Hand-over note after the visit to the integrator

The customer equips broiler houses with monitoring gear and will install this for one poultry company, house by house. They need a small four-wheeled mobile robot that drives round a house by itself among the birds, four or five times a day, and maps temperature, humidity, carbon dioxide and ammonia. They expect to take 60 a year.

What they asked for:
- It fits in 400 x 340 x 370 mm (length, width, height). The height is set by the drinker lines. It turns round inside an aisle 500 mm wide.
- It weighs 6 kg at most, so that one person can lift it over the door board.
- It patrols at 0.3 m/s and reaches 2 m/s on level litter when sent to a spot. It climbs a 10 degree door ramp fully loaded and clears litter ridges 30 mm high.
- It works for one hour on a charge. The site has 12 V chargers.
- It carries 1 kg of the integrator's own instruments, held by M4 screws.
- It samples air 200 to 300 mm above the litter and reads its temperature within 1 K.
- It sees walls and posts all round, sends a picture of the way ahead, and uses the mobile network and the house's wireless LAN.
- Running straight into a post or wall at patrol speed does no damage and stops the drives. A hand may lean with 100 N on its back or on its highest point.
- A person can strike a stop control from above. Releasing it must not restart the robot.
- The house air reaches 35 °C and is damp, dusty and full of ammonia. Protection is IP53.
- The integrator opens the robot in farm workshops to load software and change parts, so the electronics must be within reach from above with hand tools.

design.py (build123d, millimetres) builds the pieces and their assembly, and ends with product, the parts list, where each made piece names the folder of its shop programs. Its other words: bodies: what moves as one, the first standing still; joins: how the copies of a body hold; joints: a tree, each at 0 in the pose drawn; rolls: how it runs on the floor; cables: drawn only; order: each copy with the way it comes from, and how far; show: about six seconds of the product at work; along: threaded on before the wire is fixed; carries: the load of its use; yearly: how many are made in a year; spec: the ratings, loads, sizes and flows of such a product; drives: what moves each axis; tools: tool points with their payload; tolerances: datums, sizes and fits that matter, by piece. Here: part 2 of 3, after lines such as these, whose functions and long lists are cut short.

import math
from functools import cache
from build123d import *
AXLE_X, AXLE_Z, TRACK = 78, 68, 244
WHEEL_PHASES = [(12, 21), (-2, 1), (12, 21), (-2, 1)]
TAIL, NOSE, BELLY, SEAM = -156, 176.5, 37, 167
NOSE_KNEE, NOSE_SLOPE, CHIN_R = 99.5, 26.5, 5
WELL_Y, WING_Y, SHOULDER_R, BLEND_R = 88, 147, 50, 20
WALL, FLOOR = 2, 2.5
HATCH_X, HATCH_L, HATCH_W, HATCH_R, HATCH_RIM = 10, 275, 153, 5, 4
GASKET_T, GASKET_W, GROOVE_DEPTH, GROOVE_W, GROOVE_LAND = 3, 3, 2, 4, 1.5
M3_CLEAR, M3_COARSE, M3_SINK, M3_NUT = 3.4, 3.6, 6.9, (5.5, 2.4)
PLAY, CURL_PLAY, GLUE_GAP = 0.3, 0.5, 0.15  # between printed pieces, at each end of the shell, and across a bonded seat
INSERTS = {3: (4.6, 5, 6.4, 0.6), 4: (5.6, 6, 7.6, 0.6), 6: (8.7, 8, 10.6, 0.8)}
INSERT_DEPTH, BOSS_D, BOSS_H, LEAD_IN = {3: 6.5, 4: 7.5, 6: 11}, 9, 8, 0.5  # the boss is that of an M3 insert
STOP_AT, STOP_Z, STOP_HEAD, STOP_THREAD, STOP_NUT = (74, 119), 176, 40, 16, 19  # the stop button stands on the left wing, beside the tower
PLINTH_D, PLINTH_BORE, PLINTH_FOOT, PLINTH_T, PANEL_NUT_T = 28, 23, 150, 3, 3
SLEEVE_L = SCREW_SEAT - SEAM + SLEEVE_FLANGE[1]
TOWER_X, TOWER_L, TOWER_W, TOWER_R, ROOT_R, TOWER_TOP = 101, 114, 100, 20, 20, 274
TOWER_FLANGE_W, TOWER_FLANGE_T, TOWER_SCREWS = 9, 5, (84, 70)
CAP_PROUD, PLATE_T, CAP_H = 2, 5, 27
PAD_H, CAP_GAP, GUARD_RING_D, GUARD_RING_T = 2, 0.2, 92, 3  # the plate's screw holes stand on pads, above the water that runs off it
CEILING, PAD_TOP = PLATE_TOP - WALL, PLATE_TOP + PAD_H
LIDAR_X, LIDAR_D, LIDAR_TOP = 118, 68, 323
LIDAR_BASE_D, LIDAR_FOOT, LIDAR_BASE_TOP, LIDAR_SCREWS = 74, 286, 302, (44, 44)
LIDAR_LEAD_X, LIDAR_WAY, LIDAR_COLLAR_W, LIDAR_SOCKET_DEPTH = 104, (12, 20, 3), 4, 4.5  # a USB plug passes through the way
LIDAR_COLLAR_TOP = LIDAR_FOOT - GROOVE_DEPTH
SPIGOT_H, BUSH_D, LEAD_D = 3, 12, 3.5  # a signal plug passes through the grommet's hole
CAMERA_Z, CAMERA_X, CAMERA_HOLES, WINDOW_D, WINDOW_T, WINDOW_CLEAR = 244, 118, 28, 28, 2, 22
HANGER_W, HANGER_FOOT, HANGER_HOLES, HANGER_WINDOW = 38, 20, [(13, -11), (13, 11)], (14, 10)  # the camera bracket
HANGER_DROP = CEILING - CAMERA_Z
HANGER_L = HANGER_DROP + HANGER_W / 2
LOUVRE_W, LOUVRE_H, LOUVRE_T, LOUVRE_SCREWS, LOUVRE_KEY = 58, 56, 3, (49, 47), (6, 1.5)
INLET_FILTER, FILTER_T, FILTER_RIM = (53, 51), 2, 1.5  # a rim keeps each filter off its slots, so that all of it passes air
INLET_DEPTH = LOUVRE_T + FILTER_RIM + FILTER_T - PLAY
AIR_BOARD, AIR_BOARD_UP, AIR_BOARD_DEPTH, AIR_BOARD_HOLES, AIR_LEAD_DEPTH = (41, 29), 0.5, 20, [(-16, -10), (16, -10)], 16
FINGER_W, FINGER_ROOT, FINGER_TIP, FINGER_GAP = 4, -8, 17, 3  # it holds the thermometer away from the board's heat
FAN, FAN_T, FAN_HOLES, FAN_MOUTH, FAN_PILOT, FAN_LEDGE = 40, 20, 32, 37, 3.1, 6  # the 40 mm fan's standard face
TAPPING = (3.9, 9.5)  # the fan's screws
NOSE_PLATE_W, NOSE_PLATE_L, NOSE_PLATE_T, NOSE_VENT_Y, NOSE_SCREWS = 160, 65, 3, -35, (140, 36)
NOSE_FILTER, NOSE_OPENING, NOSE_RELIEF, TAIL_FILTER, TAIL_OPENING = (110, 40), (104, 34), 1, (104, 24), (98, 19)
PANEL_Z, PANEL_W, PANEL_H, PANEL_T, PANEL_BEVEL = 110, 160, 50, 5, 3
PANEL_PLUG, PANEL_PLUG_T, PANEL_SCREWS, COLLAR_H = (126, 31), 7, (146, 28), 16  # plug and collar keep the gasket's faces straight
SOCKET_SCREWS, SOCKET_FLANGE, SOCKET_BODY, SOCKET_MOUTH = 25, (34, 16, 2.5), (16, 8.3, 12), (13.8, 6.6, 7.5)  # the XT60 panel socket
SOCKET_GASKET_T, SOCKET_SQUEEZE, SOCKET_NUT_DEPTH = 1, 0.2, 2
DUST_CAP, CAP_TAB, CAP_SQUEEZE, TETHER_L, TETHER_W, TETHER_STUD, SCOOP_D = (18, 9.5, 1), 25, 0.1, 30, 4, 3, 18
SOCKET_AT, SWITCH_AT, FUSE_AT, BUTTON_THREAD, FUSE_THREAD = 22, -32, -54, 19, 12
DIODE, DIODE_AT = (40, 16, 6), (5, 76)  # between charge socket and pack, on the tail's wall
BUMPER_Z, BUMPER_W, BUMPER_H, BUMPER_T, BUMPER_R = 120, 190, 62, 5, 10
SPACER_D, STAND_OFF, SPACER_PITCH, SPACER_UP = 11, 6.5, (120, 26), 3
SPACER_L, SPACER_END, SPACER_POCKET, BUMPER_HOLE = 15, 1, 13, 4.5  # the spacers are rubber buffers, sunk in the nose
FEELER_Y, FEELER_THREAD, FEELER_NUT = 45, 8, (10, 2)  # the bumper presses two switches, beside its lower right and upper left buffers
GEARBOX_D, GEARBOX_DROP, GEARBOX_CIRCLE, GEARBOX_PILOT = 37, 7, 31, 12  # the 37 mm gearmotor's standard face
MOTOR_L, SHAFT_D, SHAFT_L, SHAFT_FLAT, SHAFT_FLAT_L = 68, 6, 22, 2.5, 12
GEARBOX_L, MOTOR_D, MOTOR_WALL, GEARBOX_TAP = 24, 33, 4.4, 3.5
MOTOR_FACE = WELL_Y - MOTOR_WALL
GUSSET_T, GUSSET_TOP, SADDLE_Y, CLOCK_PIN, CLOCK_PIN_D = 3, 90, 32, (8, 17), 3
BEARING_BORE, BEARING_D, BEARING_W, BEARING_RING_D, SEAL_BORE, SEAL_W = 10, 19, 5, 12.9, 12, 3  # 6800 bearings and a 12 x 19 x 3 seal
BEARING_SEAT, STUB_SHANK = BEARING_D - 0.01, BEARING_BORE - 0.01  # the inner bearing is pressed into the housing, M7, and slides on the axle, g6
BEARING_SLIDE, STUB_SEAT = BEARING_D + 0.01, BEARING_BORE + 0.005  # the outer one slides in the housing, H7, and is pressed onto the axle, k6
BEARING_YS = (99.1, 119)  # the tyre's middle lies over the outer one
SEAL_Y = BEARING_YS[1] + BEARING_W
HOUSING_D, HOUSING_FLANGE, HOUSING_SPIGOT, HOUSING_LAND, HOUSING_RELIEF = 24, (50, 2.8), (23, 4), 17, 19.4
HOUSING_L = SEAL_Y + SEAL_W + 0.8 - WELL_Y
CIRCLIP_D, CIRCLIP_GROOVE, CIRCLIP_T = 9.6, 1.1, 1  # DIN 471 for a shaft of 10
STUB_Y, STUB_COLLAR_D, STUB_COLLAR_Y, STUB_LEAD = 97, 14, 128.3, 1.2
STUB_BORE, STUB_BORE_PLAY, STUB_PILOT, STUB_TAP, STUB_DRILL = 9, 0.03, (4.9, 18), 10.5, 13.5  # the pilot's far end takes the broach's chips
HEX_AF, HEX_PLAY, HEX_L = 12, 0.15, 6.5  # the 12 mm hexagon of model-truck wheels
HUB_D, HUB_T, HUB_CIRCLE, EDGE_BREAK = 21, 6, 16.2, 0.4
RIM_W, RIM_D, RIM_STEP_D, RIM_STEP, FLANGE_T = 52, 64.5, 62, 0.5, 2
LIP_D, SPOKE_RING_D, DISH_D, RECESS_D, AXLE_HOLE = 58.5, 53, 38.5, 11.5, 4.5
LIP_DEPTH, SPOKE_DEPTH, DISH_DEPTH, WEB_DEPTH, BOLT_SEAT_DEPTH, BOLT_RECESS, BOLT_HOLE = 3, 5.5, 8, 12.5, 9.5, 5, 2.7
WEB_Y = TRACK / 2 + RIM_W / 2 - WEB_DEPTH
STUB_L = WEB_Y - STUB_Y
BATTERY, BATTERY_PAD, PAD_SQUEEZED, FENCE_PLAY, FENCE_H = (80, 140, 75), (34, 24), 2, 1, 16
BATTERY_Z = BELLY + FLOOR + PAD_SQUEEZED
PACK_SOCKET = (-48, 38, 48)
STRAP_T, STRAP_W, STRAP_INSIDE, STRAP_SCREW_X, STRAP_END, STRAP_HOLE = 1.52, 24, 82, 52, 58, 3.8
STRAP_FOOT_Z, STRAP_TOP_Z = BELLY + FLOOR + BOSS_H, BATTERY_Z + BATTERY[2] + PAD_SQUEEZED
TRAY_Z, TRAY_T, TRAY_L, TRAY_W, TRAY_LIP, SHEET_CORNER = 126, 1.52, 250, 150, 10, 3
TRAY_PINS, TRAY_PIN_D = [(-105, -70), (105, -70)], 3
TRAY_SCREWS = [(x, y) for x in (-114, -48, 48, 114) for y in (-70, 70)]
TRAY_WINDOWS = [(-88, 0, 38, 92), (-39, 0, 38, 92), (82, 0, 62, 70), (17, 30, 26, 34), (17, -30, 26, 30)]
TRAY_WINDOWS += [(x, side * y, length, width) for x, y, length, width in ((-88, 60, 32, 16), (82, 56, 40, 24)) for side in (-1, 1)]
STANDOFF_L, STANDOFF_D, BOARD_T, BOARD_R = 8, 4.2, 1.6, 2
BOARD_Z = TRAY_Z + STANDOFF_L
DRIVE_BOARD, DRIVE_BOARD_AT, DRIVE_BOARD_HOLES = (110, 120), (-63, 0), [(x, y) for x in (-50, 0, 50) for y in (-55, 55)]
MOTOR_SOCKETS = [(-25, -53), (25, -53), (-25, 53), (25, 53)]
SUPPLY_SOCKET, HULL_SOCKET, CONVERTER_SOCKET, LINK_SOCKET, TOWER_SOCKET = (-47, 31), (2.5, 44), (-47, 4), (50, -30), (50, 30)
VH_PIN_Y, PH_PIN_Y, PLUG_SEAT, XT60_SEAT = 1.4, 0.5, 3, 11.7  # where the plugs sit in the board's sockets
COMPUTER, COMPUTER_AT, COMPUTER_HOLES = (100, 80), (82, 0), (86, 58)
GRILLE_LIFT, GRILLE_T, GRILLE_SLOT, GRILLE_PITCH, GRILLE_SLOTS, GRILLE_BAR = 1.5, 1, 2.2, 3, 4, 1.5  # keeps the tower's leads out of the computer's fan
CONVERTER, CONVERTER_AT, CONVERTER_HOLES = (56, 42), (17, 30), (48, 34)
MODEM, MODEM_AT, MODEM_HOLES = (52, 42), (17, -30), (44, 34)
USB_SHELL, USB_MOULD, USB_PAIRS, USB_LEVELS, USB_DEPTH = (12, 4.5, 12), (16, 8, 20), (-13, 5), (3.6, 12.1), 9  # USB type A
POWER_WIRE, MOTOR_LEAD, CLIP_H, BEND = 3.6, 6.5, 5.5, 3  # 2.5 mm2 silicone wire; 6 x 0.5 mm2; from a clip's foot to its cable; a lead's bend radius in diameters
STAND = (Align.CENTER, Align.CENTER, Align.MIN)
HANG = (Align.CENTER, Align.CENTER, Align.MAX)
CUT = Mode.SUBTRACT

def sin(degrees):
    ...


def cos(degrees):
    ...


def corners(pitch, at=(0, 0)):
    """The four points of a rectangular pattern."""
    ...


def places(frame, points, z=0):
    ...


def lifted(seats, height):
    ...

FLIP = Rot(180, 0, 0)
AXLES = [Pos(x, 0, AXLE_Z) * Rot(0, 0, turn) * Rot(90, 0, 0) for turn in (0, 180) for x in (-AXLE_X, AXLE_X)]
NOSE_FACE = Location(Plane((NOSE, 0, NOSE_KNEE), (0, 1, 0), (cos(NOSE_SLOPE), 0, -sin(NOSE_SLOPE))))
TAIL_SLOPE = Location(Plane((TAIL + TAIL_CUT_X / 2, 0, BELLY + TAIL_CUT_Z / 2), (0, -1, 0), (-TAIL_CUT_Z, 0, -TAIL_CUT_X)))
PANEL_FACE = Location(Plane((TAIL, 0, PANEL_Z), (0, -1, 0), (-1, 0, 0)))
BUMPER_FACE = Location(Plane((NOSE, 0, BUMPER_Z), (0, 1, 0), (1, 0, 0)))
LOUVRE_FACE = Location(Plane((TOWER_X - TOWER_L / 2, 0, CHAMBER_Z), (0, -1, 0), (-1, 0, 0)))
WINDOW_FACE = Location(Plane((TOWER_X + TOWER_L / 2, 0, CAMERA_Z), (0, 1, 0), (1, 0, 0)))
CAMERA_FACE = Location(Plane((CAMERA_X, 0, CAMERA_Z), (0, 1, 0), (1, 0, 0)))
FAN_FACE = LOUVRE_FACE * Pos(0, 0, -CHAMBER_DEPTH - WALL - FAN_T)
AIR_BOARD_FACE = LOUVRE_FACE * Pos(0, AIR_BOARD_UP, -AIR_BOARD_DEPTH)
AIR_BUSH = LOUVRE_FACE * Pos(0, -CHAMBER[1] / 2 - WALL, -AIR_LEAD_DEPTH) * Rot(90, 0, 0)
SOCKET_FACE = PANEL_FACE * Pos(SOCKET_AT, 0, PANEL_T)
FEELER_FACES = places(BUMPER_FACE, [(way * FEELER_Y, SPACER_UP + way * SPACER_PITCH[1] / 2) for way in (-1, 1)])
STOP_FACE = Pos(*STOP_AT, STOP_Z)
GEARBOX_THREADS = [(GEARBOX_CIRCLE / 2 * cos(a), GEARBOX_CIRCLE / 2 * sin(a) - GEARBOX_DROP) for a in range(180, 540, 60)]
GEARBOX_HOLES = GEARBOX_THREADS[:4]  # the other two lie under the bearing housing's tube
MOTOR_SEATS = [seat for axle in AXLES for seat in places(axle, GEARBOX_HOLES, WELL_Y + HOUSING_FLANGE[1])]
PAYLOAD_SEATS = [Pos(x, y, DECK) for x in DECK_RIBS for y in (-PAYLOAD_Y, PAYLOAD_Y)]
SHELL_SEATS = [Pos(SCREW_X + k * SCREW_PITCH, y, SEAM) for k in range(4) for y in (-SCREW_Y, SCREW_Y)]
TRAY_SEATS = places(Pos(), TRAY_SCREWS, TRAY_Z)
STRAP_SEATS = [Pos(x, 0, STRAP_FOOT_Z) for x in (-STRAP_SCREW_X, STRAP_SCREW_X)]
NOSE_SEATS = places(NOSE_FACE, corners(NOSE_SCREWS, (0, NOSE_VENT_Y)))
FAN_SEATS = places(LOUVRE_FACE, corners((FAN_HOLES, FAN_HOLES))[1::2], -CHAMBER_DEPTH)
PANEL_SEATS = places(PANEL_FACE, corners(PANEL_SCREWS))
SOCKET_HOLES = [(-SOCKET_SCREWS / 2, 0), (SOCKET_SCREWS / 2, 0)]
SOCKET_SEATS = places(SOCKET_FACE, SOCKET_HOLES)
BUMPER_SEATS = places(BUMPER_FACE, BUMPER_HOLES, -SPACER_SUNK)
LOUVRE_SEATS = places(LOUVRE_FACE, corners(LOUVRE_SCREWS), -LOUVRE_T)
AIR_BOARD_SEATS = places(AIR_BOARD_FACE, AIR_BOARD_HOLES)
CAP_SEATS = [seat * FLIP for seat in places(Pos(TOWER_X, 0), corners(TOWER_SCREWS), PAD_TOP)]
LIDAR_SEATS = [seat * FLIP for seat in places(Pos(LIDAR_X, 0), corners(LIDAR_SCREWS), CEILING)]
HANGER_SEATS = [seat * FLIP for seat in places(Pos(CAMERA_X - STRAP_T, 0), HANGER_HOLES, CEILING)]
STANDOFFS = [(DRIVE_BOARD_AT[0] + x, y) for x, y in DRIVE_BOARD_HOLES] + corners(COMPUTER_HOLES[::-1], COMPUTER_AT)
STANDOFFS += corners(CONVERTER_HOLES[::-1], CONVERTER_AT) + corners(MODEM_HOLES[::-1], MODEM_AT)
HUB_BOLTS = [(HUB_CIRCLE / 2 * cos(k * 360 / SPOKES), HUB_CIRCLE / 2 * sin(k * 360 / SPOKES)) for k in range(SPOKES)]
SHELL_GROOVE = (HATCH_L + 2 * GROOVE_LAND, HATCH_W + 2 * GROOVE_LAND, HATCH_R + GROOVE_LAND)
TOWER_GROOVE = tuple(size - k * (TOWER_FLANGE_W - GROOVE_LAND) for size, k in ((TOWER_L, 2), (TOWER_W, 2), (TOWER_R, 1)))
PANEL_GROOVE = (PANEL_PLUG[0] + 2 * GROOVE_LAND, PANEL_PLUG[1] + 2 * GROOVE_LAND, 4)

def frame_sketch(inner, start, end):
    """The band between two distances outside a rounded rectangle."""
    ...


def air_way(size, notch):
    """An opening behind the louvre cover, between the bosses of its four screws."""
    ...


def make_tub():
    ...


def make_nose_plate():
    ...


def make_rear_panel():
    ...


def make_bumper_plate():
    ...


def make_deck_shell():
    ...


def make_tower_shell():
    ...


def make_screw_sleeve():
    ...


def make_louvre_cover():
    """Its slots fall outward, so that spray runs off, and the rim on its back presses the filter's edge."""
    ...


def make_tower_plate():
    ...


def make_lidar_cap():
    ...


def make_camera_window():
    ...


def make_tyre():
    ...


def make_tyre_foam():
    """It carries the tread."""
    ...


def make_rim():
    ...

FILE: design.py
def make_hub_plate():
    """Bolted behind the spokes, it takes the stub axle's hexagon."""
    with BuildPart() as hub:
        Cylinder(HUB_D / 2, HUB_T, align=STAND)
        chamfer(hub.edges().filter_by(GeomType.CIRCLE).sort_by(Axis.Z)[0], EDGE_BREAK)
        with BuildSketch():
            RegularPolygon(HEX_AF / 2, 6, major_radius=False, rotation=30)
            with Locations(*HUB_BOLTS):
                Circle(1.25)
        extrude(amount=HUB_T, mode=CUT)
    return hub.part


# ---------------------------------------------------------------- wheel bearings


def housing_profile():
    """The bearing housing's outside and its bore as (diameter, z), each from the spigot's end to the seal's."""
    (spigot, back), (flange, flange_t) = HOUSING_SPIGOT, HOUSING_FLANGE
    inner, outer = (y - WELL_Y for y in BEARING_YS)
    outside = [(spigot - 2 * LEAD_IN, -back), (spigot, LEAD_IN - back), (spigot, 0), (flange, 0), (flange, flange_t), (HOUSING_D + 2, flange_t), (HOUSING_D, flange_t + 1),
               (HOUSING_D, HOUSING_L - LEAD_IN), (HOUSING_D - 2 * LEAD_IN, HOUSING_L)]
    bore = [(HOUSING_RELIEF + 2 * EDGE_BREAK, -back), (HOUSING_RELIEF, EDGE_BREAK - back), (HOUSING_RELIEF, inner - 1), (BEARING_SEAT, inner), (BEARING_SEAT, inner + BEARING_W),
            (HOUSING_LAND, inner + BEARING_W), (HOUSING_LAND, outer), (BEARING_SLIDE, outer), (BEARING_SLIDE, HOUSING_L - LEAD_IN), (BEARING_SLIDE + 2 * LEAD_IN, HOUSING_L)]
    return outside, bore


def make_bearing_housing():
    """It carries the wheel on two bearings; the gearbox's screws draw its flange against the tub's wall, which lies at z = 0."""
    outside, bore = housing_profile()
    with BuildPart() as housing:
        with BuildSketch(Plane.XZ):
            Polygon(*[(d / 2, z) for d, z in outside + bore[::-1]], align=None)
        revolve(axis=Axis.Z)
        with BuildSketch():
            with Locations(*GEARBOX_HOLES, CLOCK_PIN):
                Circle(M3_CLEAR / 2)
        extrude(amount=HOUSING_FLANGE[1], mode=CUT)
    return housing.part


def stub_profile():
    """The stub axle's shank, bearing seat, seal track and collar as (diameter, z), from the motor's end."""
    seat, track, collar = BEARING_YS[1] - STUB_Y, SEAL_Y - STUB_Y, STUB_COLLAR_Y - STUB_Y
    return [(STUB_SHANK - 0.6, 0), (STUB_SHANK, 0.3), (STUB_SHANK, seat - LEAD_IN), (STUB_SEAT, seat), (STUB_SEAT, track),
            (SEAL_BORE - 0.6, track), (SEAL_BORE, track + 0.6), (SEAL_BORE, collar), (STUB_COLLAR_D, collar)]


def shaft_socket():
    """The gearmotor's D shaft slides in this; it passes torque only."""
    with BuildSketch() as socket:
        Circle(SHAFT_D / 2 + STUB_BORE_PLAY)
        split(bisect_by=Plane.XZ.offset(SHAFT_FLAT + STUB_BORE_PLAY), keep=Keep.BOTTOM)
    return socket.sketch


def make_stub_axle():
    """Its shoulder and a circlip hold it in the two bearings."""
    point = 1 / math.tan(math.radians(59))
    body, pilot, drilled = STUB_COLLAR_D / 2, STUB_PILOT[0] / 2, STUB_L - STUB_DRILL
    with BuildPart() as stub:
        with BuildSketch(Plane.XZ):
            Polygon((SHAFT_D / 2 + EDGE_BREAK, 0), *[(d / 2, z) for d, z in stub_profile()], (body, STUB_L - STUB_LEAD), (body - STUB_LEAD, STUB_L), (2, STUB_L),
                    (2, STUB_L - STUB_TAP), (1.65, STUB_L - STUB_TAP), (1.65, drilled), (0, drilled - 1.65 * point),
                    (0, STUB_PILOT[1] + pilot * point), (pilot, STUB_PILOT[1]), (pilot, SHAFT_D / 2 + EDGE_BREAK - pilot), align=None)
            with Locations((CIRCLIP_D / 2, BEARING_YS[0] - STUB_Y)):
                Rectangle(1, CIRCLIP_GROOVE, align=(Align.MIN, Align.MAX), mode=CUT)
        revolve(axis=Axis.Z)
        extrude(shaft_socket(), amount=STUB_BORE, mode=CUT)
        with BuildSketch(Plane.XY.offset(STUB_L)):
            Circle(STUB_COLLAR_D)
            RegularPolygon((HEX_AF - HEX_PLAY) / 2, 6, major_radius=False, rotation=30, mode=CUT)
        extrude(amount=-HEX_L, mode=CUT)
    return stub.part


# ---------------------------------------------------------------- sheet metal


def bent_section(points, thickness):
    """A strip's section: it lies to the left of the points, and each corner is bent at a radius of one thickness."""
    ways = [(Vector(b) - Vector(a)).normalized() for a, b in zip(points, points[1:])]
    lefts = [Vector(-w.Y, w.X) * thickness for w in ways]
    other = [Vector(p) + shift for p, shift in zip(points, [lefts[0], *(a + b for a, b in zip(lefts, lefts[1:])), lefts[-1]])]
    with BuildSketch() as section:
        Polygon(*points, *[(p.X, p.Y) for p in other[::-1]], align=None)
        for a, b, near, far in zip(ways, ways[1:], points[1:], other[1:]):
            for corner, radius in zip((Vector(near), far), (2, 1) if a.cross(b).Z > 0 else (1, 2)):
                fillet(section.vertices().sort_by_distance(corner)[0], radius * thickness)
    return section.sketch


def make_battery_strap():
    leg, top = STRAP_INSIDE / 2, STRAP_TOP_Z - STRAP_FOOT_Z
    with BuildPart() as strap:
        with BuildSketch(Plane.XZ):
            add(bent_section([(-STRAP_END, 0), (-leg, 0), (-leg, top), (leg, top), (leg, 0), (STRAP_END, 0)], STRAP_T))
        extrude(amount=STRAP_W / 2, both=True)
        fillet([e for e in strap.edges().filter_by(Axis.Z) if abs(e.center().X) > STRAP_END - 1], SHEET_CORNER)
        with Locations(*[(x, 0, STRAP_T) for x in (-STRAP_SCREW_X, STRAP_SCREW_X)]):
            Hole(STRAP_HOLE / 2)
    return strap.part


def tray_holes():
    with BuildSketch() as holes:
        with Locations(*TRAY_SCREWS):
            Circle(M3_CLEAR / 2 + 0.3)
        with Locations(TRAY_PINS[0]):
            Circle((TRAY_PIN_D + PLAY) / 2)
        with Locations(TRAY_PINS[1]):
            SlotOverall(TRAY_PIN_D + 2, TRAY_PIN_D + PLAY)
        with Locations(*STANDOFFS):
            Circle(STANDOFF_D / 2)
        for x, y, length, width in TRAY_WINDOWS:
            with Locations((x, y)):
                RectangleRounded(length, width, 6)
    return holes.sketch


def make_tray():
    """Its front lip is bent down, out of the USB plugs' way."""
    front = TRAY_L / 2 - TRAY_T
    with BuildPart() as tray:
        with BuildSketch(Plane.XZ):
            add(bent_section([(-TRAY_L / 2, TRAY_LIP), (-TRAY_L / 2, 0), (front, 0), (front, TRAY_T - TRAY_LIP)], TRAY_T))
        extrude(amount=TRAY_W / 2, both=True)
        levels = tray.edges().filter_by(Axis.X).group_by(Axis.Z)
        fillet(levels[0] + levels[-1], SHEET_CORNER)
        extrude(tray_holes(), amount=TRAY_T, mode=CUT)
    return tray.part


def camera_holes():
    with BuildSketch() as holes:
        RectangleRounded(*HANGER_WINDOW, 2)
        with GridLocations(CAMERA_HOLES, CAMERA_HOLES, 2, 2):
            Circle(1.45)
    return holes.sketch


def make_camera_bracket():
    """Its foot lies on z = 0 and is screwed up against the tower plate."""
    with BuildPart() as bracket:
        with BuildSketch(Plane.XZ):
            add(bent_section([(0, HANGER_L), (0, 0), (HANGER_FOOT, 0)], STRAP_T))
        extrude(amount=HANGER_W / 2, both=True)
        fillet(bracket.edges().filter_by(Axis.X).group_by(Axis.Z)[-1] + bracket.edges().filter_by(Axis.Z).group_by(Axis.X)[-1], SHEET_CORNER)
        with Locations(*places(Pos(), HANGER_HOLES, STRAP_T)):
            Hole(M3_CLEAR / 2)
        with BuildSketch(Plane((0, 0, HANGER_DROP), (0, 1, 0), (1, 0, 0))):
            add(camera_holes())
        extrude(amount=STRAP_T, mode=CUT)
    return bracket.part


# ---------------------------------------------------------------- gaskets, pads, filters and boards


def gasket(groove):
    margin = (GROOVE_W - GASKET_W) / 2
    with BuildPart() as band:
        extrude(frame_sketch(groove, margin, margin + GASKET_W), amount=GASKET_T)
    return band.part


def sheet(size, thickness, corner=3, holes=()):
    with BuildPart() as pad:
        with BuildSketch():
            RectangleRounded(*size, corner)
            if holes:
                with Locations(*holes):
                    Circle(1.6, mode=CUT)
        extrude(amount=thickness)
    return pad.part


def make_shell_gasket():
    return gasket(SHELL_GROOVE)


def make_tower_gasket():
    return gasket(TOWER_GROOVE)


def make_panel_gasket():
    return gasket(PANEL_GROOVE)


def make_lidar_gasket():
    return gasket(LIDAR_WAY)


def make_battery_pad():
    return sheet(BATTERY_PAD, GASKET_T)


def make_inlet_filter():
    with BuildPart() as fleece:
        extrude(air_way(INLET_FILTER, (BOSS_D + 1) / 2), amount=FILTER_T)
    return fleece.part


def make_nose_filter():
    return sheet(NOSE_FILTER, FILTER_T)


def make_outlet_filter():
    return sheet(TAIL_FILTER, FILTER_T)


def make_drive_board():
    return sheet(DRIVE_BOARD, BOARD_T, BOARD_R, DRIVE_BOARD_HOLES)


def air_board_outline():
    top = AIR_BOARD[1] / 2
    with BuildSketch() as outline:
        RectangleRounded(*AIR_BOARD, BOARD_R)
        with Locations((FINGER_ROOT, top)):
            Rectangle(FINGER_W, FINGER_GAP, align=(Align.MIN, Align.MIN))
        with Locations((FINGER_ROOT, top + FINGER_GAP)):
            Rectangle(FINGER_TIP - FINGER_ROOT, FINGER_W, align=(Align.MIN, Align.MIN))
        fillet([v for v in outline.vertices() if v.Y > top - 0.1 and FINGER_ROOT <= v.X <= FINGER_TIP], BOARD_R / 2)
    return outline.sketch


def make_air_sensor_board():
    with BuildPart() as board:
        extrude(air_board_outline(), amount=BOARD_T)
        with Locations(*AIR_BOARD_HOLES):
            Hole(1.6)
    return board.part




def make_gearmotor():
    """Gearbox, motor and encoder cap; the output shaft leaves the face at the origin."""
    with BuildPart() as motor:
        with Locations((0, -GEARBOX_DROP)):
            Cylinder(GEARBOX_D / 2, GEARBOX_L, align=HANG)
            chamfer(motor.edges().filter_by(GeomType.CIRCLE), 0.5)
            Cylinder(MOTOR_D / 2, MOTOR_L - 13, align=HANG)
        with Locations((0, -GEARBOX_DROP, -MOTOR_L)):
            Cylinder(17.4, 13, align=STAND)
        with Locations((0, 12, 6.5 - MOTOR_L)):
            Box(20, 8, 7)
        with Locations((0, 14, 6.5 - MOTOR_L)):
            Box(18, 4, 5, mode=CUT)
        Cylinder(GEARBOX_PILOT / 2, 6, align=STAND)
        Cylinder(SHAFT_D / 2 + 0.02, 16, mode=CUT)
        with Locations(*GEARBOX_THREADS):
            Cylinder(1.5, GEARBOX_TAP, align=HANG, mode=CUT)
    return motor.part


def make_gearmotor_shaft():
    with BuildPart() as shaft:
        with Locations((0, 0, SHAFT_L)):
            Cylinder(SHAFT_D / 2, SHAFT_L + 7.9, align=HANG)
        chamfer(shaft.edges().group_by(Axis.Z)[-1], 0.4)
        with Locations((0, -SHAFT_FLAT - 1, SHAFT_L)):
            Box(SHAFT_D, 2, SHAFT_FLAT_L, align=HANG, mode=CUT)
    return shaft.part


def ring(bore, outside, width):
    with BuildPart() as part:
        Cylinder(outside / 2, width, align=STAND)
        Hole(bore / 2)
    return part.part


def make_bearing_outer_ring():
    with BuildPart() as outer:
        add(ring(BEARING_RING_D + 0.05, BEARING_D, BEARING_W))
        with Locations((0, 0, 0), (0, 0, BEARING_W)):
            Cylinder(8.15, 0.6, mode=CUT)
    return outer.part


def make_shaft_seal():
    lip, case = SEAL_BORE / 2, BEARING_D / 2
    with BuildPart() as seal:
        with BuildSketch(Plane.XZ):
            Polygon((case + 0.1, 0), (case + 0.1, SEAL_W), (lip + 0.6, SEAL_W), (lip - 0.1, 1.2), (lip + 0.5, 0.6), (lip + 1.2, 2), (case - 1.1, 2), (case - 1.1, 0), align=None)
        revolve(axis=Axis.Z)
    return seal.part


def make_circlip():
    with BuildPart() as clip:
        with BuildSketch():
            Circle(CIRCLIP_D / 2 + 1.6)
            with GridLocations(4, 0, 2, 1), Locations((0, 6)):
                Circle(1.5)  # lugs
            Circle(CIRCLIP_D / 2, mode=CUT)
            Rectangle(1.2, CIRCLIP_D, align=(Align.CENTER, Align.MIN), mode=CUT)
            with GridLocations(4, 0, 2, 1), Locations((0, 6)):
                Circle(0.7, mode=CUT)
        extrude(amount=CIRCLIP_T)
    return clip.part


def make_bumper_spacer():
    """The rubber of a buffer, between its two steel ends."""
    with BuildPart() as rubber:
        Cylinder(SPACER_D / 2, SPACER_L, align=STAND)
        add(make_spacer_stud(), mode=CUT)
        add(spacer_boss(), mode=CUT)
    return rubber.part


def make_spacer_stud():
    with BuildPart() as stud:
        Cylinder(SPACER_D / 2 - 0.5, SPACER_END, align=STAND)
        Cylinder(2, INSERTS[4][1], align=HANG)
    return stud.part


def spacer_boss():
    with BuildPart() as boss:
        with Locations((0, 0, SPACER_L)):
            Cylinder(SPACER_D / 2 - 0.5, SPACER_END, align=HANG)
            Cylinder(3.25, 7, align=HANG)
    return boss.part


def make_spacer_nut():
    with BuildPart() as nut:
        add(spacer_boss())
        with Locations((0, 0, SPACER_L)):
            Cylinder(2, 6, align=HANG, mode=CUT)
    return nut.part


def make_bumper_switch():
    """Its two nuts set the plunger against the plate; it opens after 0.25 and gives 4."""
    with BuildPart() as switch:
        Cylinder(2, STAND_OFF, align=STAND)
        with Locations((0, 0, FEELER_NUT[1] + 0.3)):
            Cylinder(FEELER_THREAD / 2, 12, align=HANG)
        Cylinder(FEELER_THREAD / 2 - 0.6, 20, align=HANG)
    return switch.part


def make_battery():
    with BuildPart() as pack:
        Box(*BATTERY, align=STAND)
        fillet(pack.edges(), 4)
        with Locations(PACK_SOCKET):
            Box(10, 16, 8, align=(Align.MIN, Align.CENTER, Align.CENTER))  # one socket for load and charge
    return pack.part


def make_computer():
    with BuildPart() as computer:
        add(sheet(COMPUTER, BOARD_T, holes=corners(COMPUTER_HOLES)))
        with Locations((0, 10, BOARD_T)):
            Box(70, 45, 7, align=STAND)  # module
        with Locations((0, 10, BOARD_T + 7)):
            Box(59, 40, 17, align=STAND)  # heat sink
        with Locations((0, 10, BOARD_T + 11)), GridLocations(5, 0, 11, 1):
            Box(3, 40, 13, align=STAND, mode=CUT)
        with BuildSketch(Plane((0, 10, BOARD_T + 24))):  # fan
            RectangleRounded(40, 40, 4)
            Circle(18.5, mode=CUT)
            Circle(8)
            with PolarLocations(13, 7):
                Rectangle(13, 2, rotation=20)
        extrude(amount=10)
        fan_top = Plane((0, 10, BOARD_T + 34))
        with BuildSketch(fan_top):  # the grille's rim
            RectangleRounded(40, 40, 4)
            Circle(18.5, mode=CUT)
        extrude(amount=GRILLE_LIFT)
        with BuildSketch(fan_top.offset(GRILLE_LIFT)):  # grille
            RectangleRounded(40, 40, 4)
            for k in range(GRILLE_SLOTS):
                Circle(18.5 - k * GRILLE_PITCH, mode=CUT)
                Circle(18.5 - k * GRILLE_PITCH - GRILLE_SLOT)
            Rectangle(40, GRILLE_BAR)
            Rectangle(GRILLE_BAR, 40)
        extrude(amount=GRILLE_T)
        with Locations(*[(x, -COMPUTER[1] / 2 + 8, BOARD_T) for x in USB_PAIRS]):
            Box(14.5, 16, 15.7, align=STAND)
        with Locations(*[(x, -COMPUTER[1] / 2, BOARD_T + z) for x in USB_PAIRS for z in USB_LEVELS]):
            Box(USB_SHELL[0] + 0.4, 2 * USB_DEPTH, USB_SHELL[1] + 0.4, mode=CUT)
        for x, width, height in ((-31, 9, 11), (26, 16, 13)):  # supply, LAN
            with Locations((x, -COMPUTER[1] / 2 + 8, BOARD_T)):
                Box(width, 16, height, align=STAND)
            with Locations((x, -COMPUTER[1] / 2, BOARD_T + 2)):
                Box(width - 3, 8, height - 4, align=STAND, mode=CUT)
        with Locations(*[(x, 0, BOARD_T) for x in (-44, 44)]):
            Box(6, 40, 8, align=STAND)  # serial header and spare header
    return computer.part


def make_converter():
    with BuildPart() as converter:
        add(sheet(CONVERTER, BOARD_T, 2, corners(CONVERTER_HOLES)))
        with Locations(*[(0, y, BOARD_T) for y in (-16, 16)]):
            Box(34, 8, 18, align=STAND)  # heat sinks
        with Locations(*[(x, y, BOARD_T) for x in range(-14, 15, 4) for y in (-17.5, 17.5)]):
            Box(2, 5.2, 18, align=STAND, mode=CUT)
        with Locations((7, 0, BOARD_T)):
            Cylinder(9, 11, align=STAND)  # inductor
        with Locations(*[(-10, y, BOARD_T) for y in (-5, 5)]):
            Cylinder(4, 14, align=STAND)  # capacitors
        with Locations(*[(x, 0, BOARD_T) for x in (-23, 23)]):
            Box(8, 11, 10, align=STAND)  # input and output sockets
    return converter.part


def make_modem():
    with BuildPart() as modem:
        add(sheet(MODEM, BOARD_T, 2, corners(MODEM_HOLES)))
        with Locations((-3, 0, BOARD_T)):
            Box(30, 30, 9, align=STAND)
        with Locations((-3, 0, BOARD_T + 5)), GridLocations(4, 0, 7, 1):
            Box(2, 30, 4, align=STAND, mode=CUT)
        with Locations((21, 0, BOARD_T)):
            Box(8, 9, 6, align=STAND)  # USB socket
        with Locations(*[(-22, y, BOARD_T) for y in (-6, 6)]):
            Cylinder(1.5, 3, align=STAND)  # antenna sockets
    return modem.part


def make_fan():
    """It draws the house's air through the filter and over the sensors, and keeps the hull above the pressure outside; its rotor is drawn fast in the frame."""
    with BuildPart() as fan:
        with BuildSketch():
            RectangleRounded(FAN, FAN, 4)
            Circle(FAN / 2 - 1, mode=CUT)
            Circle(10)
            with PolarLocations(14.5, 7):
                Rectangle(11, 1.5, rotation=20)
            with GridLocations(FAN_HOLES, FAN_HOLES, 2, 2):
                Circle(FAN_PILOT / 2, mode=CUT)
        extrude(amount=FAN_T)
    return fan.part


def make_antenna():
    with BuildPart() as antenna:
        add(sheet((50, 16), 0.6, 1))
        Box(4, 5, 2.6, align=STAND)
    return antenna.part


def make_lidar_base():
    """Motor, bearing and board lie sealed in it."""
    top = LIDAR_BASE_TOP - LIDAR_FOOT
    with BuildPart() as base:
        Cylinder(LIDAR_BASE_D / 2, top, align=STAND)
        chamfer(base.edges().sort_by(Axis.Z)[-1], 2)
        with Locations(*corners(LIDAR_SCREWS)):
            Cylinder(1.5, 8, align=STAND, mode=CUT)
        with Locations((LIDAR_LEAD_X - LIDAR_X, 0)):
            Box(3, 10.2, LIDAR_SOCKET_DEPTH, align=STAND, mode=CUT)  # socket
        with Locations((0, 0, top)):
            Cylinder(10.05, 6, align=HANG, mode=CUT)
    return base.part


def make_lidar_window():
    """The drum that shuts the head in; it is clear to infrared."""
    with BuildPart() as window:
        with Locations((0, 0, LIDAR_BASE_TOP - LIDAR_FOOT)):
            Cylinder(LIDAR_D / 2, LIDAR_TOP - LIDAR_BASE_TOP, align=STAND)
            Cylinder(LIDAR_D / 2 - 1.5, LIDAR_TOP - LIDAR_BASE_TOP - 1.5, align=STAND, mode=CUT)
    return window.part


def make_lidar_head():
    top, radius = LIDAR_TOP - LIDAR_FOOT - 3, LIDAR_D / 2 - 4
    height = top - (LIDAR_BASE_TOP - LIDAR_FOOT)
    with BuildPart() as head:
        with Locations((0, 0, top)):
            Cylinder(radius, height - 0.5, align=HANG)
            Cylinder(10, height + 5.95, align=HANG)
        with Locations(*[Pos(x, radius, top - 5.5) * Rot(90, 0, 0) for x in (-11, 11)]):
            Cylinder(4.5, 7, align=STAND, mode=CUT)  # laser and receiver
    return head.part


def make_camera():
    with BuildPart() as camera:
        with Locations((0, 0, 8)):
            Box(34, 34, BOARD_T, align=STAND)
            Box(16, 16, 9, align=STAND)
            Cylinder(7, 22, align=STAND)
            Box(10, 6, 6, align=HANG)  # socket
        with Locations((0, 0, 30)):
            Cone(3, 5.5, 1.5, align=HANG, mode=CUT)
        with GridLocations(CAMERA_HOLES, CAMERA_HOLES, 2, 2):
            Cylinder(2.3, 8, align=STAND)
            Cylinder(1.25, 7.5, align=STAND, mode=CUT)
    return camera.part


def panel_unit(thread, length):
    """A threaded barrel with its bezel on z = 0 and two terminals behind."""
    with BuildPart() as unit:
        Cylinder(thread / 2 + 1.5, 1.6, align=STAND)
        Cylinder(thread / 2 - 1.5, 3.6, align=STAND)
        chamfer(unit.edges().group_by(Axis.Z)[-1], 0.6)
        Cylinder(thread / 2, 12, align=HANG)
        Cylinder(thread / 2 - 1, length, align=HANG)
        with Locations(*[(0, y * thread / 4, -length) for y in (-1, 1)]):
            Box(4.8, 0.8, 6, align=HANG)
    return unit.part


def make_fuse_holder():
    with BuildPart() as holder:
        add(panel_unit(FUSE_THREAD, 38))
        with Locations((0, 0, 2.2)):
            Box(1.4, FUSE_THREAD, 2, align=STAND, mode=CUT)  # a screwdriver turns the cap
    return holder.part


def make_stop_button():
    """A palm strikes its mushroom head from any side; it is turned to release."""
    with BuildPart() as button:
        with Locations((0, 0, 12)):
            Cylinder(STOP_HEAD / 2, 9, align=STAND)
        fillet(button.edges().sort_by(Axis.Z)[-1], 6)
        Cylinder(10, 12, align=STAND)
        Cylinder(12, 4, align=STAND)
        Cylinder(STOP_THREAD / 2, 10, align=HANG)
        Cylinder(STOP_THREAD / 2 - 0.7, 18, align=HANG)
        with Locations(*[(x, 0, -18) for x in (-2, 2)]):
            Box(0.8, 2.8, 5, align=HANG)
    return button.part

def make_charge_diode():
    """A potted module on the wall at z = 0, with a terminal near each end."""
    with BuildPart() as module:
        add(sheet(DIODE[:2], DIODE[2], 2))
        with GridLocations(DIODE[0] - 10, 0, 2, 1):
            Cylinder(2.5, DIODE[2] + 4, align=STAND)
    return module.part


def panel_nut(thread, flats, thickness=PANEL_NUT_T):
    with BuildPart() as nut:
        with BuildSketch():
            RegularPolygon(flats / 2, 6, major_radius=False, rotation=30)
            Circle(thread / 2, mode=CUT)
        extrude(amount=thickness)
    return nut.part


def socket_flange():
    with BuildSketch() as flange:
        RectangleRounded(*SOCKET_FLANGE[:2], 3)
        with Locations(*SOCKET_HOLES):
            Circle(M3_CLEAR / 2, mode=CUT)
    return flange.sketch


def make_charge_socket():
    """XT60 panel socket with shrouded pins; its face lies on z = 0."""
    with BuildPart() as socket:
        extrude(socket_flange(), amount=-SOCKET_FLANGE[2])
        with BuildSketch():
            RectangleRounded(*SOCKET_BODY[:2], 1)
        extrude(amount=-SOCKET_BODY[2])
        with Locations(*SOCKET_HOLES):
            CounterSinkHole(M3_CLEAR / 2, M3_SINK / 2, SOCKET_FLANGE[2], 90)
        with BuildSketch():
            RectangleRounded(*SOCKET_MOUTH[:2], 1)
        extrude(amount=-SOCKET_MOUTH[2], mode=CUT)
        chamfer(socket.faces().sort_by(Axis.Z)[-1].inner_wires().sort_by(SortBy.LENGTH)[-1].edges(), LEAD_IN)
        with Locations(*[(x, 0, -1.5) for x in (-3.6, 3.6)]):
            Cylinder(1.75, SOCKET_BODY[2] + 4.5, align=HANG)  # pins and their solder cups
    return socket.part


def make_socket_gasket():
    with BuildPart() as seal:
        with BuildSketch():
            add(socket_flange())
            RectangleRounded(*SOCKET_BODY[:2], 1, mode=CUT)
        extrude(amount=SOCKET_GASKET_T)
    return seal.part


def make_dust_cap():
    """It plugs the charge socket's mouth; a finger lifts it by its tab, and its tether stays in the panel."""
    length, width, thickness = DUST_CAP
    with BuildPart() as cap:
        with BuildSketch():
            with Locations((-length / 2, 0)):
                RectangleRounded(length / 2 + CAP_TAB, width, 1.5, align=(Align.MIN, Align.CENTER))
            Rectangle(TETHER_L, TETHER_W, align=(Align.MAX, Align.CENTER))
            with Locations((-TETHER_L, 0)):
                Circle(TETHER_W)
        extrude(amount=thickness)
        with BuildSketch():
            add(frame_sketch((*SOCKET_MOUTH[:2], 1), CAP_SQUEEZE - 0.9, CAP_SQUEEZE))
        extrude(amount=-3)
        with Locations((-TETHER_L, 0)):
            Cylinder(TETHER_STUD / 2 + 2 * CAP_SQUEEZE, PANEL_T + 1, align=HANG)
    return cap.part


def make_cable_bush():
    """A lip lies on each side of the wall; the bore, 3 when free, is drawn as the lead stretches it."""
    with BuildPart() as bush:
        with Locations((0, 0, 0), (0, 0, -WALL - 1.5)):
            Cylinder(BUSH_D / 2 + 1, 1.5, align=STAND)
        Cylinder(BUSH_D / 2 + 0.2, WALL, align=HANG)
        Hole(LEAD_D / 2)
    return bush.part


def cable_clip(d):
    """It sticks to a wall at z = 0 and holds a lead that runs along x."""
    with BuildPart() as clip:
        Box(12, 12, 1.5, align=STAND)
        Box(6, d + 3, CLIP_H + d / 2 + 1, align=STAND)
        with Locations((0, 0, CLIP_H)):
            Cylinder(d / 2 + 0.05, 6, rotation=(0, 90, 0), mode=CUT)
            Box(6, 0.6 * d, d, align=STAND, mode=CUT)
    return clip.part


def plug(width, depth, height, wires, d, pins=(), pin_y=0):
    """A keyed plug on its lead: it is pushed home along -z, and the wires leave its top."""
    with BuildPart() as housing:
        Box(width, depth, height, align=STAND)
        chamfer(housing.edges().filter_by(Axis.Z).group_by(Axis.Y)[0], 0.8)  # key
        with Locations((0, pin_y, height)):
            Box(width + 1, d + 1.5, 2.5, align=STAND)  # grip
        with Locations(*[(x, pin_y, height) for x in wires]):
            Cylinder(d / 2, 4 * height, mode=CUT)
        for x in pins:
            with Locations((x, pin_y)):
                Box(1.2, 1.2, height - 1, align=STAND, mode=CUT)
    return housing.part


def make_motor_plug():
    """JST VH, six ways."""
    return plug(21.6, 5.2, 10, [0], MOTOR_LEAD + 0.1, [3.96 * (k - 2.5) for k in range(6)], VH_PIN_Y)


def make_converter_plug():
    """JST VH, two ways."""
    return plug(6, 5.2, 10, [0], 4.2, [-1.98, 1.98], VH_PIN_Y)


def signal_plug(ways, leads=(0,), d=LEAD_D):
    """JST PH."""
    return plug(2 * ways, 2.8, 4.5, leads, d + 0.1, range(1 - ways, ways, 2), PH_PIN_Y)


def make_power_plug():
    return plug(14.5, 8, 3, [-3.6, 3.6], 4)


def make_encoder_plug():
    return plug(17.6, 4.8, 4.1, [0], MOTOR_LEAD + 0.1)


def make_usb_plug():
    with BuildPart() as usb:
        Box(*USB_SHELL, align=STAND)
        with BuildSketch(Plane.XY.offset(USB_SHELL[2])):
            RectangleRounded(*USB_MOULD[:2], 2)
        extrude(amount=USB_MOULD[2])
        Hole(LEAD_D / 2 + 0.05)
    return usb.part


def make_antenna_plug():
    """A snap-on coaxial plug."""
    with BuildPart() as cap:
        Cylinder(2.3, 5, align=STAND)
        Cylinder(1.5, 2.5, align=STAND, mode=CUT)
        Hole(0.65)
    return cap.part


# ---------------------------------------------------------------- fasteners

HEADS = {"ISO4762": {2.5: (4.5, 2.5, 2), 3: (5.5, 3, 2.5), 6: (10, 6, 5)}, "ISO7380": {3: (5.7, 1.65, 2)}, "wafer": {4: (9.7, 2, 2.5)},
         "ISO10642": {3: (6.72, 1.86, 2), 4: (8.96, 2.48, 2.5)}}


@cache
def screw(standard, d, length):
    across, height, key = HEADS[standard][d]
    r, tip = across / 2, 0.12 * d
    head = {"ISO4762": [(d / 2, 0), (r, 0), (r, 0.9 * height), (r - 0.08 * d, height), (0, height)],
            "ISO7380": [(d / 2, 0), (r, 0), (r, 0.15 * height), (0.91 * r, 0.4 * height), (0.7 * r, 0.75 * height), (0.42 * r, height), (0, height)],
            "wafer": [(d / 2, 0), (r, 0), (r, 0.7 * height), (r - 0.15 * d, height), (0, height)],
            "ISO10642": [(d / 2, -height), (r, 0), (0, 0)]}[standard]
    with BuildPart() as part:
        with BuildSketch(Plane.XZ):
            Polygon((0, -length), (d / 2 - tip, -length), (d / 2, tip - length), *head, align=None)
        revolve(axis=Axis.Z)
        with BuildSketch(Plane.XY.offset(head[-1][1])):
            RegularPolygon(key / 2, 6, major_radius=False)
        extrude(amount=-max(0.55 * height, 0.4 * d), mode=CUT)
    return part.part


@cache
def insert(d):
    outside, length, flange, flange_t = INSERTS[d]
    with BuildPart() as part:
        Cylinder(outside / 2, length, align=HANG)
        chamfer(part.edges().sort_by(Axis.Z)[0], PLAY)
        Cylinder(flange / 2, flange_t, align=HANG)
        Hole(d / 2)
    return part.part


def make_tapping_screw():
    d, length = TAPPING
    with BuildPart() as part:
        with BuildSketch(Plane.XZ):
            Polygon((0, -length), (0.4, -length), (d / 2, 3.1 - length), (d / 2, 0), (3.7, 0), (3.7, 1.9), (2.45, 3.2), (0, 3.2), align=None)
        revolve(axis=Axis.Z)
        with Locations((0, 0, 3.2)), PolarLocations(0, 2, 0, 180):
            Box(3.6, 0.8, 1.6, align=HANG, mode=CUT)
    return part.part


def copies(shape, locations):
    return [location * shape for location in locations]


SPINDLES = [axle * Rot(0, 0, rim) for axle, (rim, _) in zip(AXLES, WHEEL_PHASES)]
# The left tyres are turned over on their rims, so that all treads point the same way
TYRES = [Pos(x, y, AXLE_Z) * Rot(90, 0, 0) * Rot(0, 0, tyre) for (y, x), (_, tyre) in zip([(y, x) for y in (-TRACK / 2, TRACK / 2) for x in (-AXLE_X, AXLE_X)], WHEEL_PHASES)]
BEARINGS = [axle * Pos(0, 0, y) for axle in AXLES for y in BEARING_YS]
RIM_FACE = TRACK / 2 + RIM_W / 2
SUNK = (M3_SINK - HEADS["ISO10642"][3][0]) / 2
# The antennas stay with the modem, on the tub's end walls
ANTENNAS = [Location(Plane((NOSE - WALL, 0, 134), (0, 1, 0), (-1, 0, 0))), Location(Plane((TAIL + WALL, 0, 138), (0, 1, 0), (1, 0, 0)))]
DIODE_FACE = Location(Plane((TAIL + WALL, *DIODE_AT), (0, 1, 0), (1, 0, 0)))
# Clips for the motors' leads on the tub's walls, and for those of camera and lidar in the tower
RISER_X, RISER_Y, RUN_Z, TOWER_CLIP_Y, TOWER_CLIP_Z = (-59, 4), WELL_Y - FLOOR - CLIP_H, 103, TOWER_W / 2 - WALL - CLIP_H, 221
CLIPS = [Location(Plane((x, way * (WELL_Y - FLOOR), z), along, (0, -way, 0))) for way in (-1, 1) for x, z, along in ((RISER_X[0], 128, (0, 0, 1)), (34, RUN_Z, (1, 0, 0)))]
TOWER_CLIPS = [Location(Plane((124, way * (TOWER_W / 2 - WALL), TOWER_CLIP_Z), (1, 0, 0), (0, -way, 0))) for way in (-1, 1)]
# The plugs in their sockets
ON_BOARD = Pos(*DRIVE_BOARD_AT, BOARD_Z)
MOTOR_PLUGS = [ON_BOARD * Pos(x, y, PLUG_SEAT) * Rot(0, 0, 0 if y < 0 else 180) * Pos(0, -VH_PIN_Y) for x, y in MOTOR_SOCKETS]
LINK_PLUG, TOWER_PLUG, HULL_PLUG = (ON_BOARD * Pos(*at, PLUG_SEAT) * Rot(0, 0, turn) * Pos(0, -PH_PIN_Y) for at, turn in ((LINK_SOCKET, 90), (TOWER_SOCKET, 90), (HULL_SOCKET, 0)))
TOWER_LEADS, HULL_LEADS = (-4, 2), (-3.4, 0, 3.4)
LIDAR_PLUG = Pos(LIDAR_LEAD_X, 0, LIDAR_FOOT + LIDAR_SOCKET_DEPTH) * FLIP * Rot(0, 0, 90)
SIGNAL_PLUGS = [LINK_PLUG, AIR_BOARD_FACE * Pos(0, 3.6 - AIR_BOARD[1] / 2, AIR_BOARD_DEPTH - AIR_LEAD_DEPTH) * Rot(90, 0, 0) * Rot(0, 0, 180) * Pos(0, -PH_PIN_Y)]
POWER_PLUGS = [ON_BOARD * Pos(*SUPPLY_SOCKET, XT60_SEAT) * Rot(0, 0, 90), Pos(0, 0, BATTERY_Z) * Location(Plane(PACK_SOCKET, (0, 1, 0), (-1, 0, 0)))]
ENCODER_PLUGS = [axle * Pos(0, 12, MOTOR_FACE - MOTOR_L + 6.5) * Rot(-90, 0, 0) for axle in AXLES]
USB_X = COMPUTER_AT[0] + COMPUTER[1] / 2 - USB_DEPTH
MODEM_PORT, LIDAR_PORT, CAMERA_PORT = ((USB_PAIRS[pair], BOARD_Z + BOARD_T + USB_LEVELS[level]) for pair, level in ((0, 0), (1, 1), (0, 1)))
USB_PLUGS = [Location(Plane((USB_X, *port), (0, 1, 0), (1, 0, 0))) for port in (MODEM_PORT, LIDAR_PORT, CAMERA_PORT)]
ANTENNA_PLUGS = [Pos(MODEM_AT[0] + x, MODEM_AT[1] + 22, BOARD_Z + BOARD_T + 0.5) for x in (6, -6)]

if __name__ == "__main__":
    assembly = Compound(children=[
        make_tub(),  # Tub-1
        make_deck_shell(),  # Deck shell-1
        make_tower_shell(),  # Tower shell-1
        *copies(make_screw_sleeve(), [seat * FLIP for seat in lifted(SHELL_SEATS, SLEEVE_L)]),  # Screw sleeve
        make_tower_plate(),  # Tower plate-1
        make_lidar_cap(),  # Lidar cap-1
        NOSE_FACE * make_nose_plate(),  # Nose plate-1
        PANEL_FACE * make_rear_panel(),  # Rear panel-1
        BUMPER_FACE * Pos(0, 0, STAND_OFF) * make_bumper_plate(),  # Bumper plate-1
        *copies(make_bumper_spacer(), BUMPER_SEATS),  # Bumper spacer
        *copies(make_spacer_stud(), BUMPER_SEATS),  # Spacer stud
        *copies(make_spacer_nut(), BUMPER_SEATS),  # Spacer nut
        LOUVRE_FACE * Pos(0, 0, -LOUVRE_T) * make_louvre_cover(),  # Louvre cover-1
        WINDOW_FACE * Pos(0, 0, -WINDOW_T) * make_camera_window(),  # Camera window-1
        *copies(make_tyre(), TYRES),  # Tyre
        *copies(make_tyre_foam(), TYRES),  # Tyre foam
        *copies(make_rim(), lifted(SPINDLES, TRACK / 2)),  # Rim
        *copies(make_hub_plate(), lifted(SPINDLES, WEB_Y - HUB_T)),  # Hub plate
        *copies(make_stub_axle(), lifted(SPINDLES, STUB_Y)),  # Stub axle
        *copies(make_bearing_housing(), lifted(AXLES, WELL_Y)),  # Bearing housing
        Pos(0, 0, STRAP_FOOT_Z) * make_battery_strap(),  # Battery strap-1
        Pos(0, 0, TRAY_Z) * make_tray(),  # Tray-1
        Pos(CAMERA_X - STRAP_T, 0, CEILING) * FLIP * make_camera_bracket(),  # Camera bracket-1
        Pos(HATCH_X, 0, SEAM - GROOVE_DEPTH) * make_shell_gasket(),  # Shell gasket-1
        Pos(TOWER_X, 0, TOWER_TOP - GROOVE_DEPTH) * make_tower_gasket(),  # Tower gasket-1
        PANEL_FACE * Pos(0, 0, GROOVE_DEPTH - GASKET_T) * make_panel_gasket(),  # Panel gasket-1
        *copies(make_battery_pad(), [*[Pos(0, y, BELLY + FLOOR) for y in (-45, 45)], *[Pos(x, 0, STRAP_TOP_Z - GASKET_T) for x in (-19, 19)]]),  # Battery pad
        Pos(LIDAR_LEAD_X, 0, LIDAR_COLLAR_TOP) * make_lidar_gasket(),  # Lidar gasket-1
        LOUVRE_FACE * Pos(0, 0, -INLET_DEPTH) * make_inlet_filter(),  # Inlet filter-1
        NOSE_FACE * Pos(0, NOSE_VENT_Y, PLAY - FILTER_T) * make_nose_filter(),  # Nose filter-1
        TAIL_SLOPE * Pos(0, 0, -WALL - FILTER_RIM - FILTER_T) * make_outlet_filter(),  # Outlet filter-1
        Pos(*DRIVE_BOARD_AT, BOARD_Z) * make_drive_board(),  # Drive board-1
        AIR_BOARD_FACE * make_air_sensor_board(),  # Air sensor board-1
        *copies(make_gearmotor(), lifted(AXLES, MOTOR_FACE)),  # Gearmotor
        *copies(make_gearmotor_shaft(), lifted(SPINDLES, MOTOR_FACE)),  # Gearmotor shaft
        *copies(make_bearing_outer_ring(), BEARINGS),  # Bearing outer ring
        *copies(ring(BEARING_BORE, BEARING_RING_D, BEARING_W), BEARINGS),  # Bearing inner ring
        *copies(make_shaft_seal(), lifted(AXLES, SEAL_Y)),  # Shaft seal
        *copies(make_circlip(), lifted(SPINDLES, BEARING_YS[0] - CIRCLIP_T)),  # Circlip
        Pos(0, 0, BATTERY_Z) * make_battery(),  # Battery-1
        Pos(*COMPUTER_AT, BOARD_Z) * Rot(0, 0, 90) * make_computer(),  # Computer-1
        Pos(*CONVERTER_AT, BOARD_Z) * Rot(0, 0, 90) * make_converter(),  # Converter-1
        Pos(*MODEM_AT, BOARD_Z) * Rot(0, 0, -90) * make_modem(),  # Modem-1
        FAN_FACE * make_fan(),  # Fan-1
        *copies(make_antenna(), ANTENNAS),  # Antenna
        Pos(LIDAR_X, 0, LIDAR_FOOT) * make_lidar_base(),  # Lidar base-1
        Pos(LIDAR_X, 0, LIDAR_FOOT) * make_lidar_window(),  # Lidar window-1
        Pos(LIDAR_X, 0, LIDAR_FOOT) * make_lidar_head(),  # Lidar head-1
        CAMERA_FACE * make_camera(),  # Camera-1
        STOP_FACE * make_stop_button(),  # Stop button-1
        STOP_FACE * Pos(0, 0, -PLINTH_T - PANEL_NUT_T) * panel_nut(STOP_THREAD, STOP_NUT),  # Stop nut-1
        *copies(make_bumper_switch(), FEELER_FACES),  # Bumper switch
        *copies(panel_nut(FEELER_THREAD, *FEELER_NUT), [face * Pos(0, 0, z) * Rot(0, 0, 30) for face in FEELER_FACES for z in (0, -WALL - FEELER_NUT[1])]),  # Switch nut
        PANEL_FACE * Pos(SWITCH_AT, 0, 1) * panel_unit(BUTTON_THREAD, 24),  # Main switch-1
        PANEL_FACE * Pos(FUSE_AT, 0, 1) * make_fuse_holder(),  # Fuse holder-1
        PANEL_FACE * Pos(SWITCH_AT, 0, -PANEL_PLUG_T - PANEL_NUT_T) * panel_nut(BUTTON_THREAD, 22),  # Button nut-1
        PANEL_FACE * Pos(FUSE_AT, 0, -PANEL_PLUG_T - PANEL_NUT_T) * panel_nut(FUSE_THREAD, 15),  # Fuse nut-1
        SOCKET_FACE * make_charge_socket(),  # Charge socket-1
        SOCKET_FACE * Pos(0, 0, -SOCKET_FLANGE[2] - SOCKET_GASKET_T) * make_socket_gasket(),  # Socket gasket-1
        DIODE_FACE * make_charge_diode(),  # Charge diode-1
        SOCKET_FACE * make_dust_cap(),  # Dust cap-1
        AIR_BUSH * make_cable_bush(),  # Cable bush-1
        *copies(cable_clip(MOTOR_LEAD), CLIPS),  # Cable clip
        *copies(cable_clip(LEAD_D), TOWER_CLIPS),  # Tower clip
        *copies(make_motor_plug(), MOTOR_PLUGS),  # Motor plug
        *copies(make_encoder_plug(), ENCODER_PLUGS),  # Encoder plug
        *copies(make_power_plug(), POWER_PLUGS),  # Power plug
        ON_BOARD * Pos(*CONVERTER_SOCKET, PLUG_SEAT) * Rot(0, 0, 90) * Pos(0, -VH_PIN_Y) * make_converter_plug(),  # Converter plug-1
        *copies(signal_plug(4), SIGNAL_PLUGS),  # Signal plug
        TOWER_PLUG * signal_plug(6, TOWER_LEADS),  # Tower plug-1
        HULL_PLUG * signal_plug(5, HULL_LEADS, 3),  # Hull plug-1
        LIDAR_PLUG * signal_plug(5),  # Lidar plug-1
        *copies(make_antenna_plug(), ANTENNA_PLUGS),  # Antenna plug
        *copies(make_usb_plug(), USB_PLUGS),  # USB plug
        *copies(insert(3), TRAY_SEATS + STRAP_SEATS + NOSE_SEATS + PANEL_SEATS),  # Tub insert
        *copies(insert(6), SHELL_SEATS),  # Shell insert
        *copies(insert(4), BUMPER_SEATS),  # Bumper insert
        *copies(insert(4), PAYLOAD_SEATS),  # Deck insert
        *copies(insert(3), LOUVRE_SEATS + AIR_BOARD_SEATS),  # Tower insert
        *copies(insert(3), HANGER_SEATS),  # Plate insert
        *copies(insert(3), CAP_SEATS),  # Cap insert
        *copies(ring(3, STANDOFF_D, STANDOFF_L), places(Pos(), STANDOFFS, TRAY_Z)),  # Standoff
        *copies(screw("ISO7380", 3, 10), MOTOR_SEATS),  # Motor screw, thread lock
        *copies(screw("ISO4762", 2.5, 8), [seat for s in SPINDLES for seat in places(s, HUB_BOLTS, RIM_FACE - BOLT_SEAT_DEPTH)]),  # Hub bolt, thread lock
        *copies(screw("ISO10642", 4, 12), lifted(SPINDLES, RIM_FACE - DISH_DEPTH - (RECESS_D - HEADS["ISO10642"][4][0]) / 2)),  # Wheel screw, thread lock
        *copies(screw("ISO4762", 6, 20), lifted(SHELL_SEATS, SLEEVE_L)),  # Shell screw
        *copies(screw("wafer", 4, 10), lifted(BUMPER_SEATS, SPACER_L + BUMPER_T)),  # Bumper screw, thread lock
        *copies(screw("ISO10642", 3, 8), lifted(NOSE_SEATS, NOSE_PLATE_T - SUNK)),  # Nose screw
        *copies(screw("ISO10642", 3, 10), lifted(PANEL_SEATS, PANEL_T - SUNK)),  # Panel screw
        *copies(screw("ISO10642", 3, 8), lifted(LOUVRE_SEATS, LOUVRE_T - SUNK)),  # Louvre screw
        *copies(screw("ISO10642", 3, 16), lifted(SOCKET_SEATS, -SUNK)),  # Socket screw
        *copies(panel_nut(3, *M3_NUT), lifted(SOCKET_SEATS, SOCKET_NUT_DEPTH - PANEL_T - PANEL_PLUG_T - M3_NUT[1])),  # Socket nut
        *copies(screw("ISO7380", 3, 6), lifted(STRAP_SEATS, STRAP_T)),  # Strap screw, thread lock
        *copies(screw("ISO7380", 3, 6), lifted(TRAY_SEATS, TRAY_T)),  # Tray screw, thread lock
        *copies(screw("ISO7380", 3, 6), places(Pos(), STANDOFFS, BOARD_Z + BOARD_T)),  # Board screw, thread lock
        *copies(screw("ISO7380", 3, 6), lifted(AIR_BOARD_SEATS, BOARD_T)),  # Sensor screw
        *copies(screw("ISO7380", 3, 6), lifted(HANGER_SEATS, STRAP_T)),  # Bracket screw
        *copies(screw("ISO4762", 2.5, 8), [seat * FLIP for seat in places(CAMERA_FACE, corners((CAMERA_HOLES, CAMERA_HOLES)), -STRAP_T)]),  # Camera screw
        *copies(screw("ISO4762", 3, 16), LIDAR_SEATS),  # Lidar screw, thread lock
        *copies(screw("ISO4762", 3, 16), lifted(CAP_SEATS, PAD_H + PLATE_T + TOWER_FLANGE_T)),  # Cap screw
        *copies(make_tapping_screw(), FAN_SEATS),  # Fan screw
    ])


# ---------------------------------------------------------------- the product

UP, DOWN, FORE, AFT, LEFT, RIGHT = [0, 0, 1], [0, 0, -1], [1, 0, 0], [-1, 0, 0], [0, 1, 0], [0, -1, 0]
NOSE_WAY, INTO_TAIL = [cos(NOSE_SLOPE), 0, -sin(NOSE_SLOPE)], list(-Plane(TAIL_SLOPE).z_dir)
WHEELS = ["rear right wheel", "front right wheel", "rear left wheel", "front left wheel"]
OUTWARD = [RIGHT, RIGHT, LEFT, LEFT]
GREY, BLUE = "#6f6e69 paint", "#7aa5e0 paint"
GEARMOTOR = "brushed DC gear motor 37 mm, 9 V 20 W, 30:1, with Hall encoder and suppression capacitors"
LIDAR = "360 degree lidar scanner, 12 m, 5 V 2 W, sealed to IP65, with its motor and encoder"
WHEEL_SET = "2.2 inch model-truck wheel, 136 x 57: tyre with foam, glued on its rim, and hub for a 12 mm hexagon"
BUFFER = "rubber buffer 11 x 15, 45 Shore A, with M4 stud and M4 hole"
CHARGE_SOCKET = "XT60 panel socket with pins, 30 A, with its gasket"
MOTOR_BOLT, HUB_BOLT, WHEEL_SCREW = "Motor screw, thread lock", "Hub bolt, thread lock", "Wheel screw, thread lock"
STRAP_SCREW, TRAY_SCREW, BOARD_SCREW, BUMPER_SCREW, LIDAR_SCREW = (f"{held} screw, thread lock" for held in ("Strap", "Tray", "Board", "Bumper", "Lidar"))
PACK_X, PACK_Y, PACK_Z = PACK_SOCKET[0], PACK_SOCKET[1], BATTERY_Z + PACK_SOCKET[2]


def named(piece, first, last=None):
    return [f"{piece}-{k}" for k in range(first, (last or first) + 1)]


def of_wheel(piece, k, each=1):
    return named(piece, k * each + 1, (k + 1) * each)


def made(folder, material, finish, **more):
    return {"folder": folder, "material": material, "finish": finish, **more}


def unit(name, finish, grams, **more):
    return {"bought": name, "finish": finish, "grams": grams, **more}


def stainless(name, finish="stainless steel"):
    return {"bought": name, "material": "stainless steel 304", "finish": finish}


def thread(male, d, pitch, start, end):
    return {"male": male, "d": d, "pitch": pitch, "from": list(start), "to": list(end)}


def tapped(d, pitch, points, start, end):
    return [thread(False, d, pitch, (x, y, start), (x, y, end)) for x, y in points]


def bonded_insert(d, pitch):
    """Stainless, since the ammonia of a poultry house cracks brass."""
    outside, length = INSERTS[d][:2]
    return {**stainless(f"flanged, knurled bond-in threaded insert M{d}, {outside} x {length}"), "threads": tapped(d, pitch, [(0, 0)], 0, -length)}


def put(names, way, travel=30):
    return {"put": names if isinstance(names, list) else [names], "from": way, "travel": travel}


def scaled(way, length):
    return [length * v for v in way]
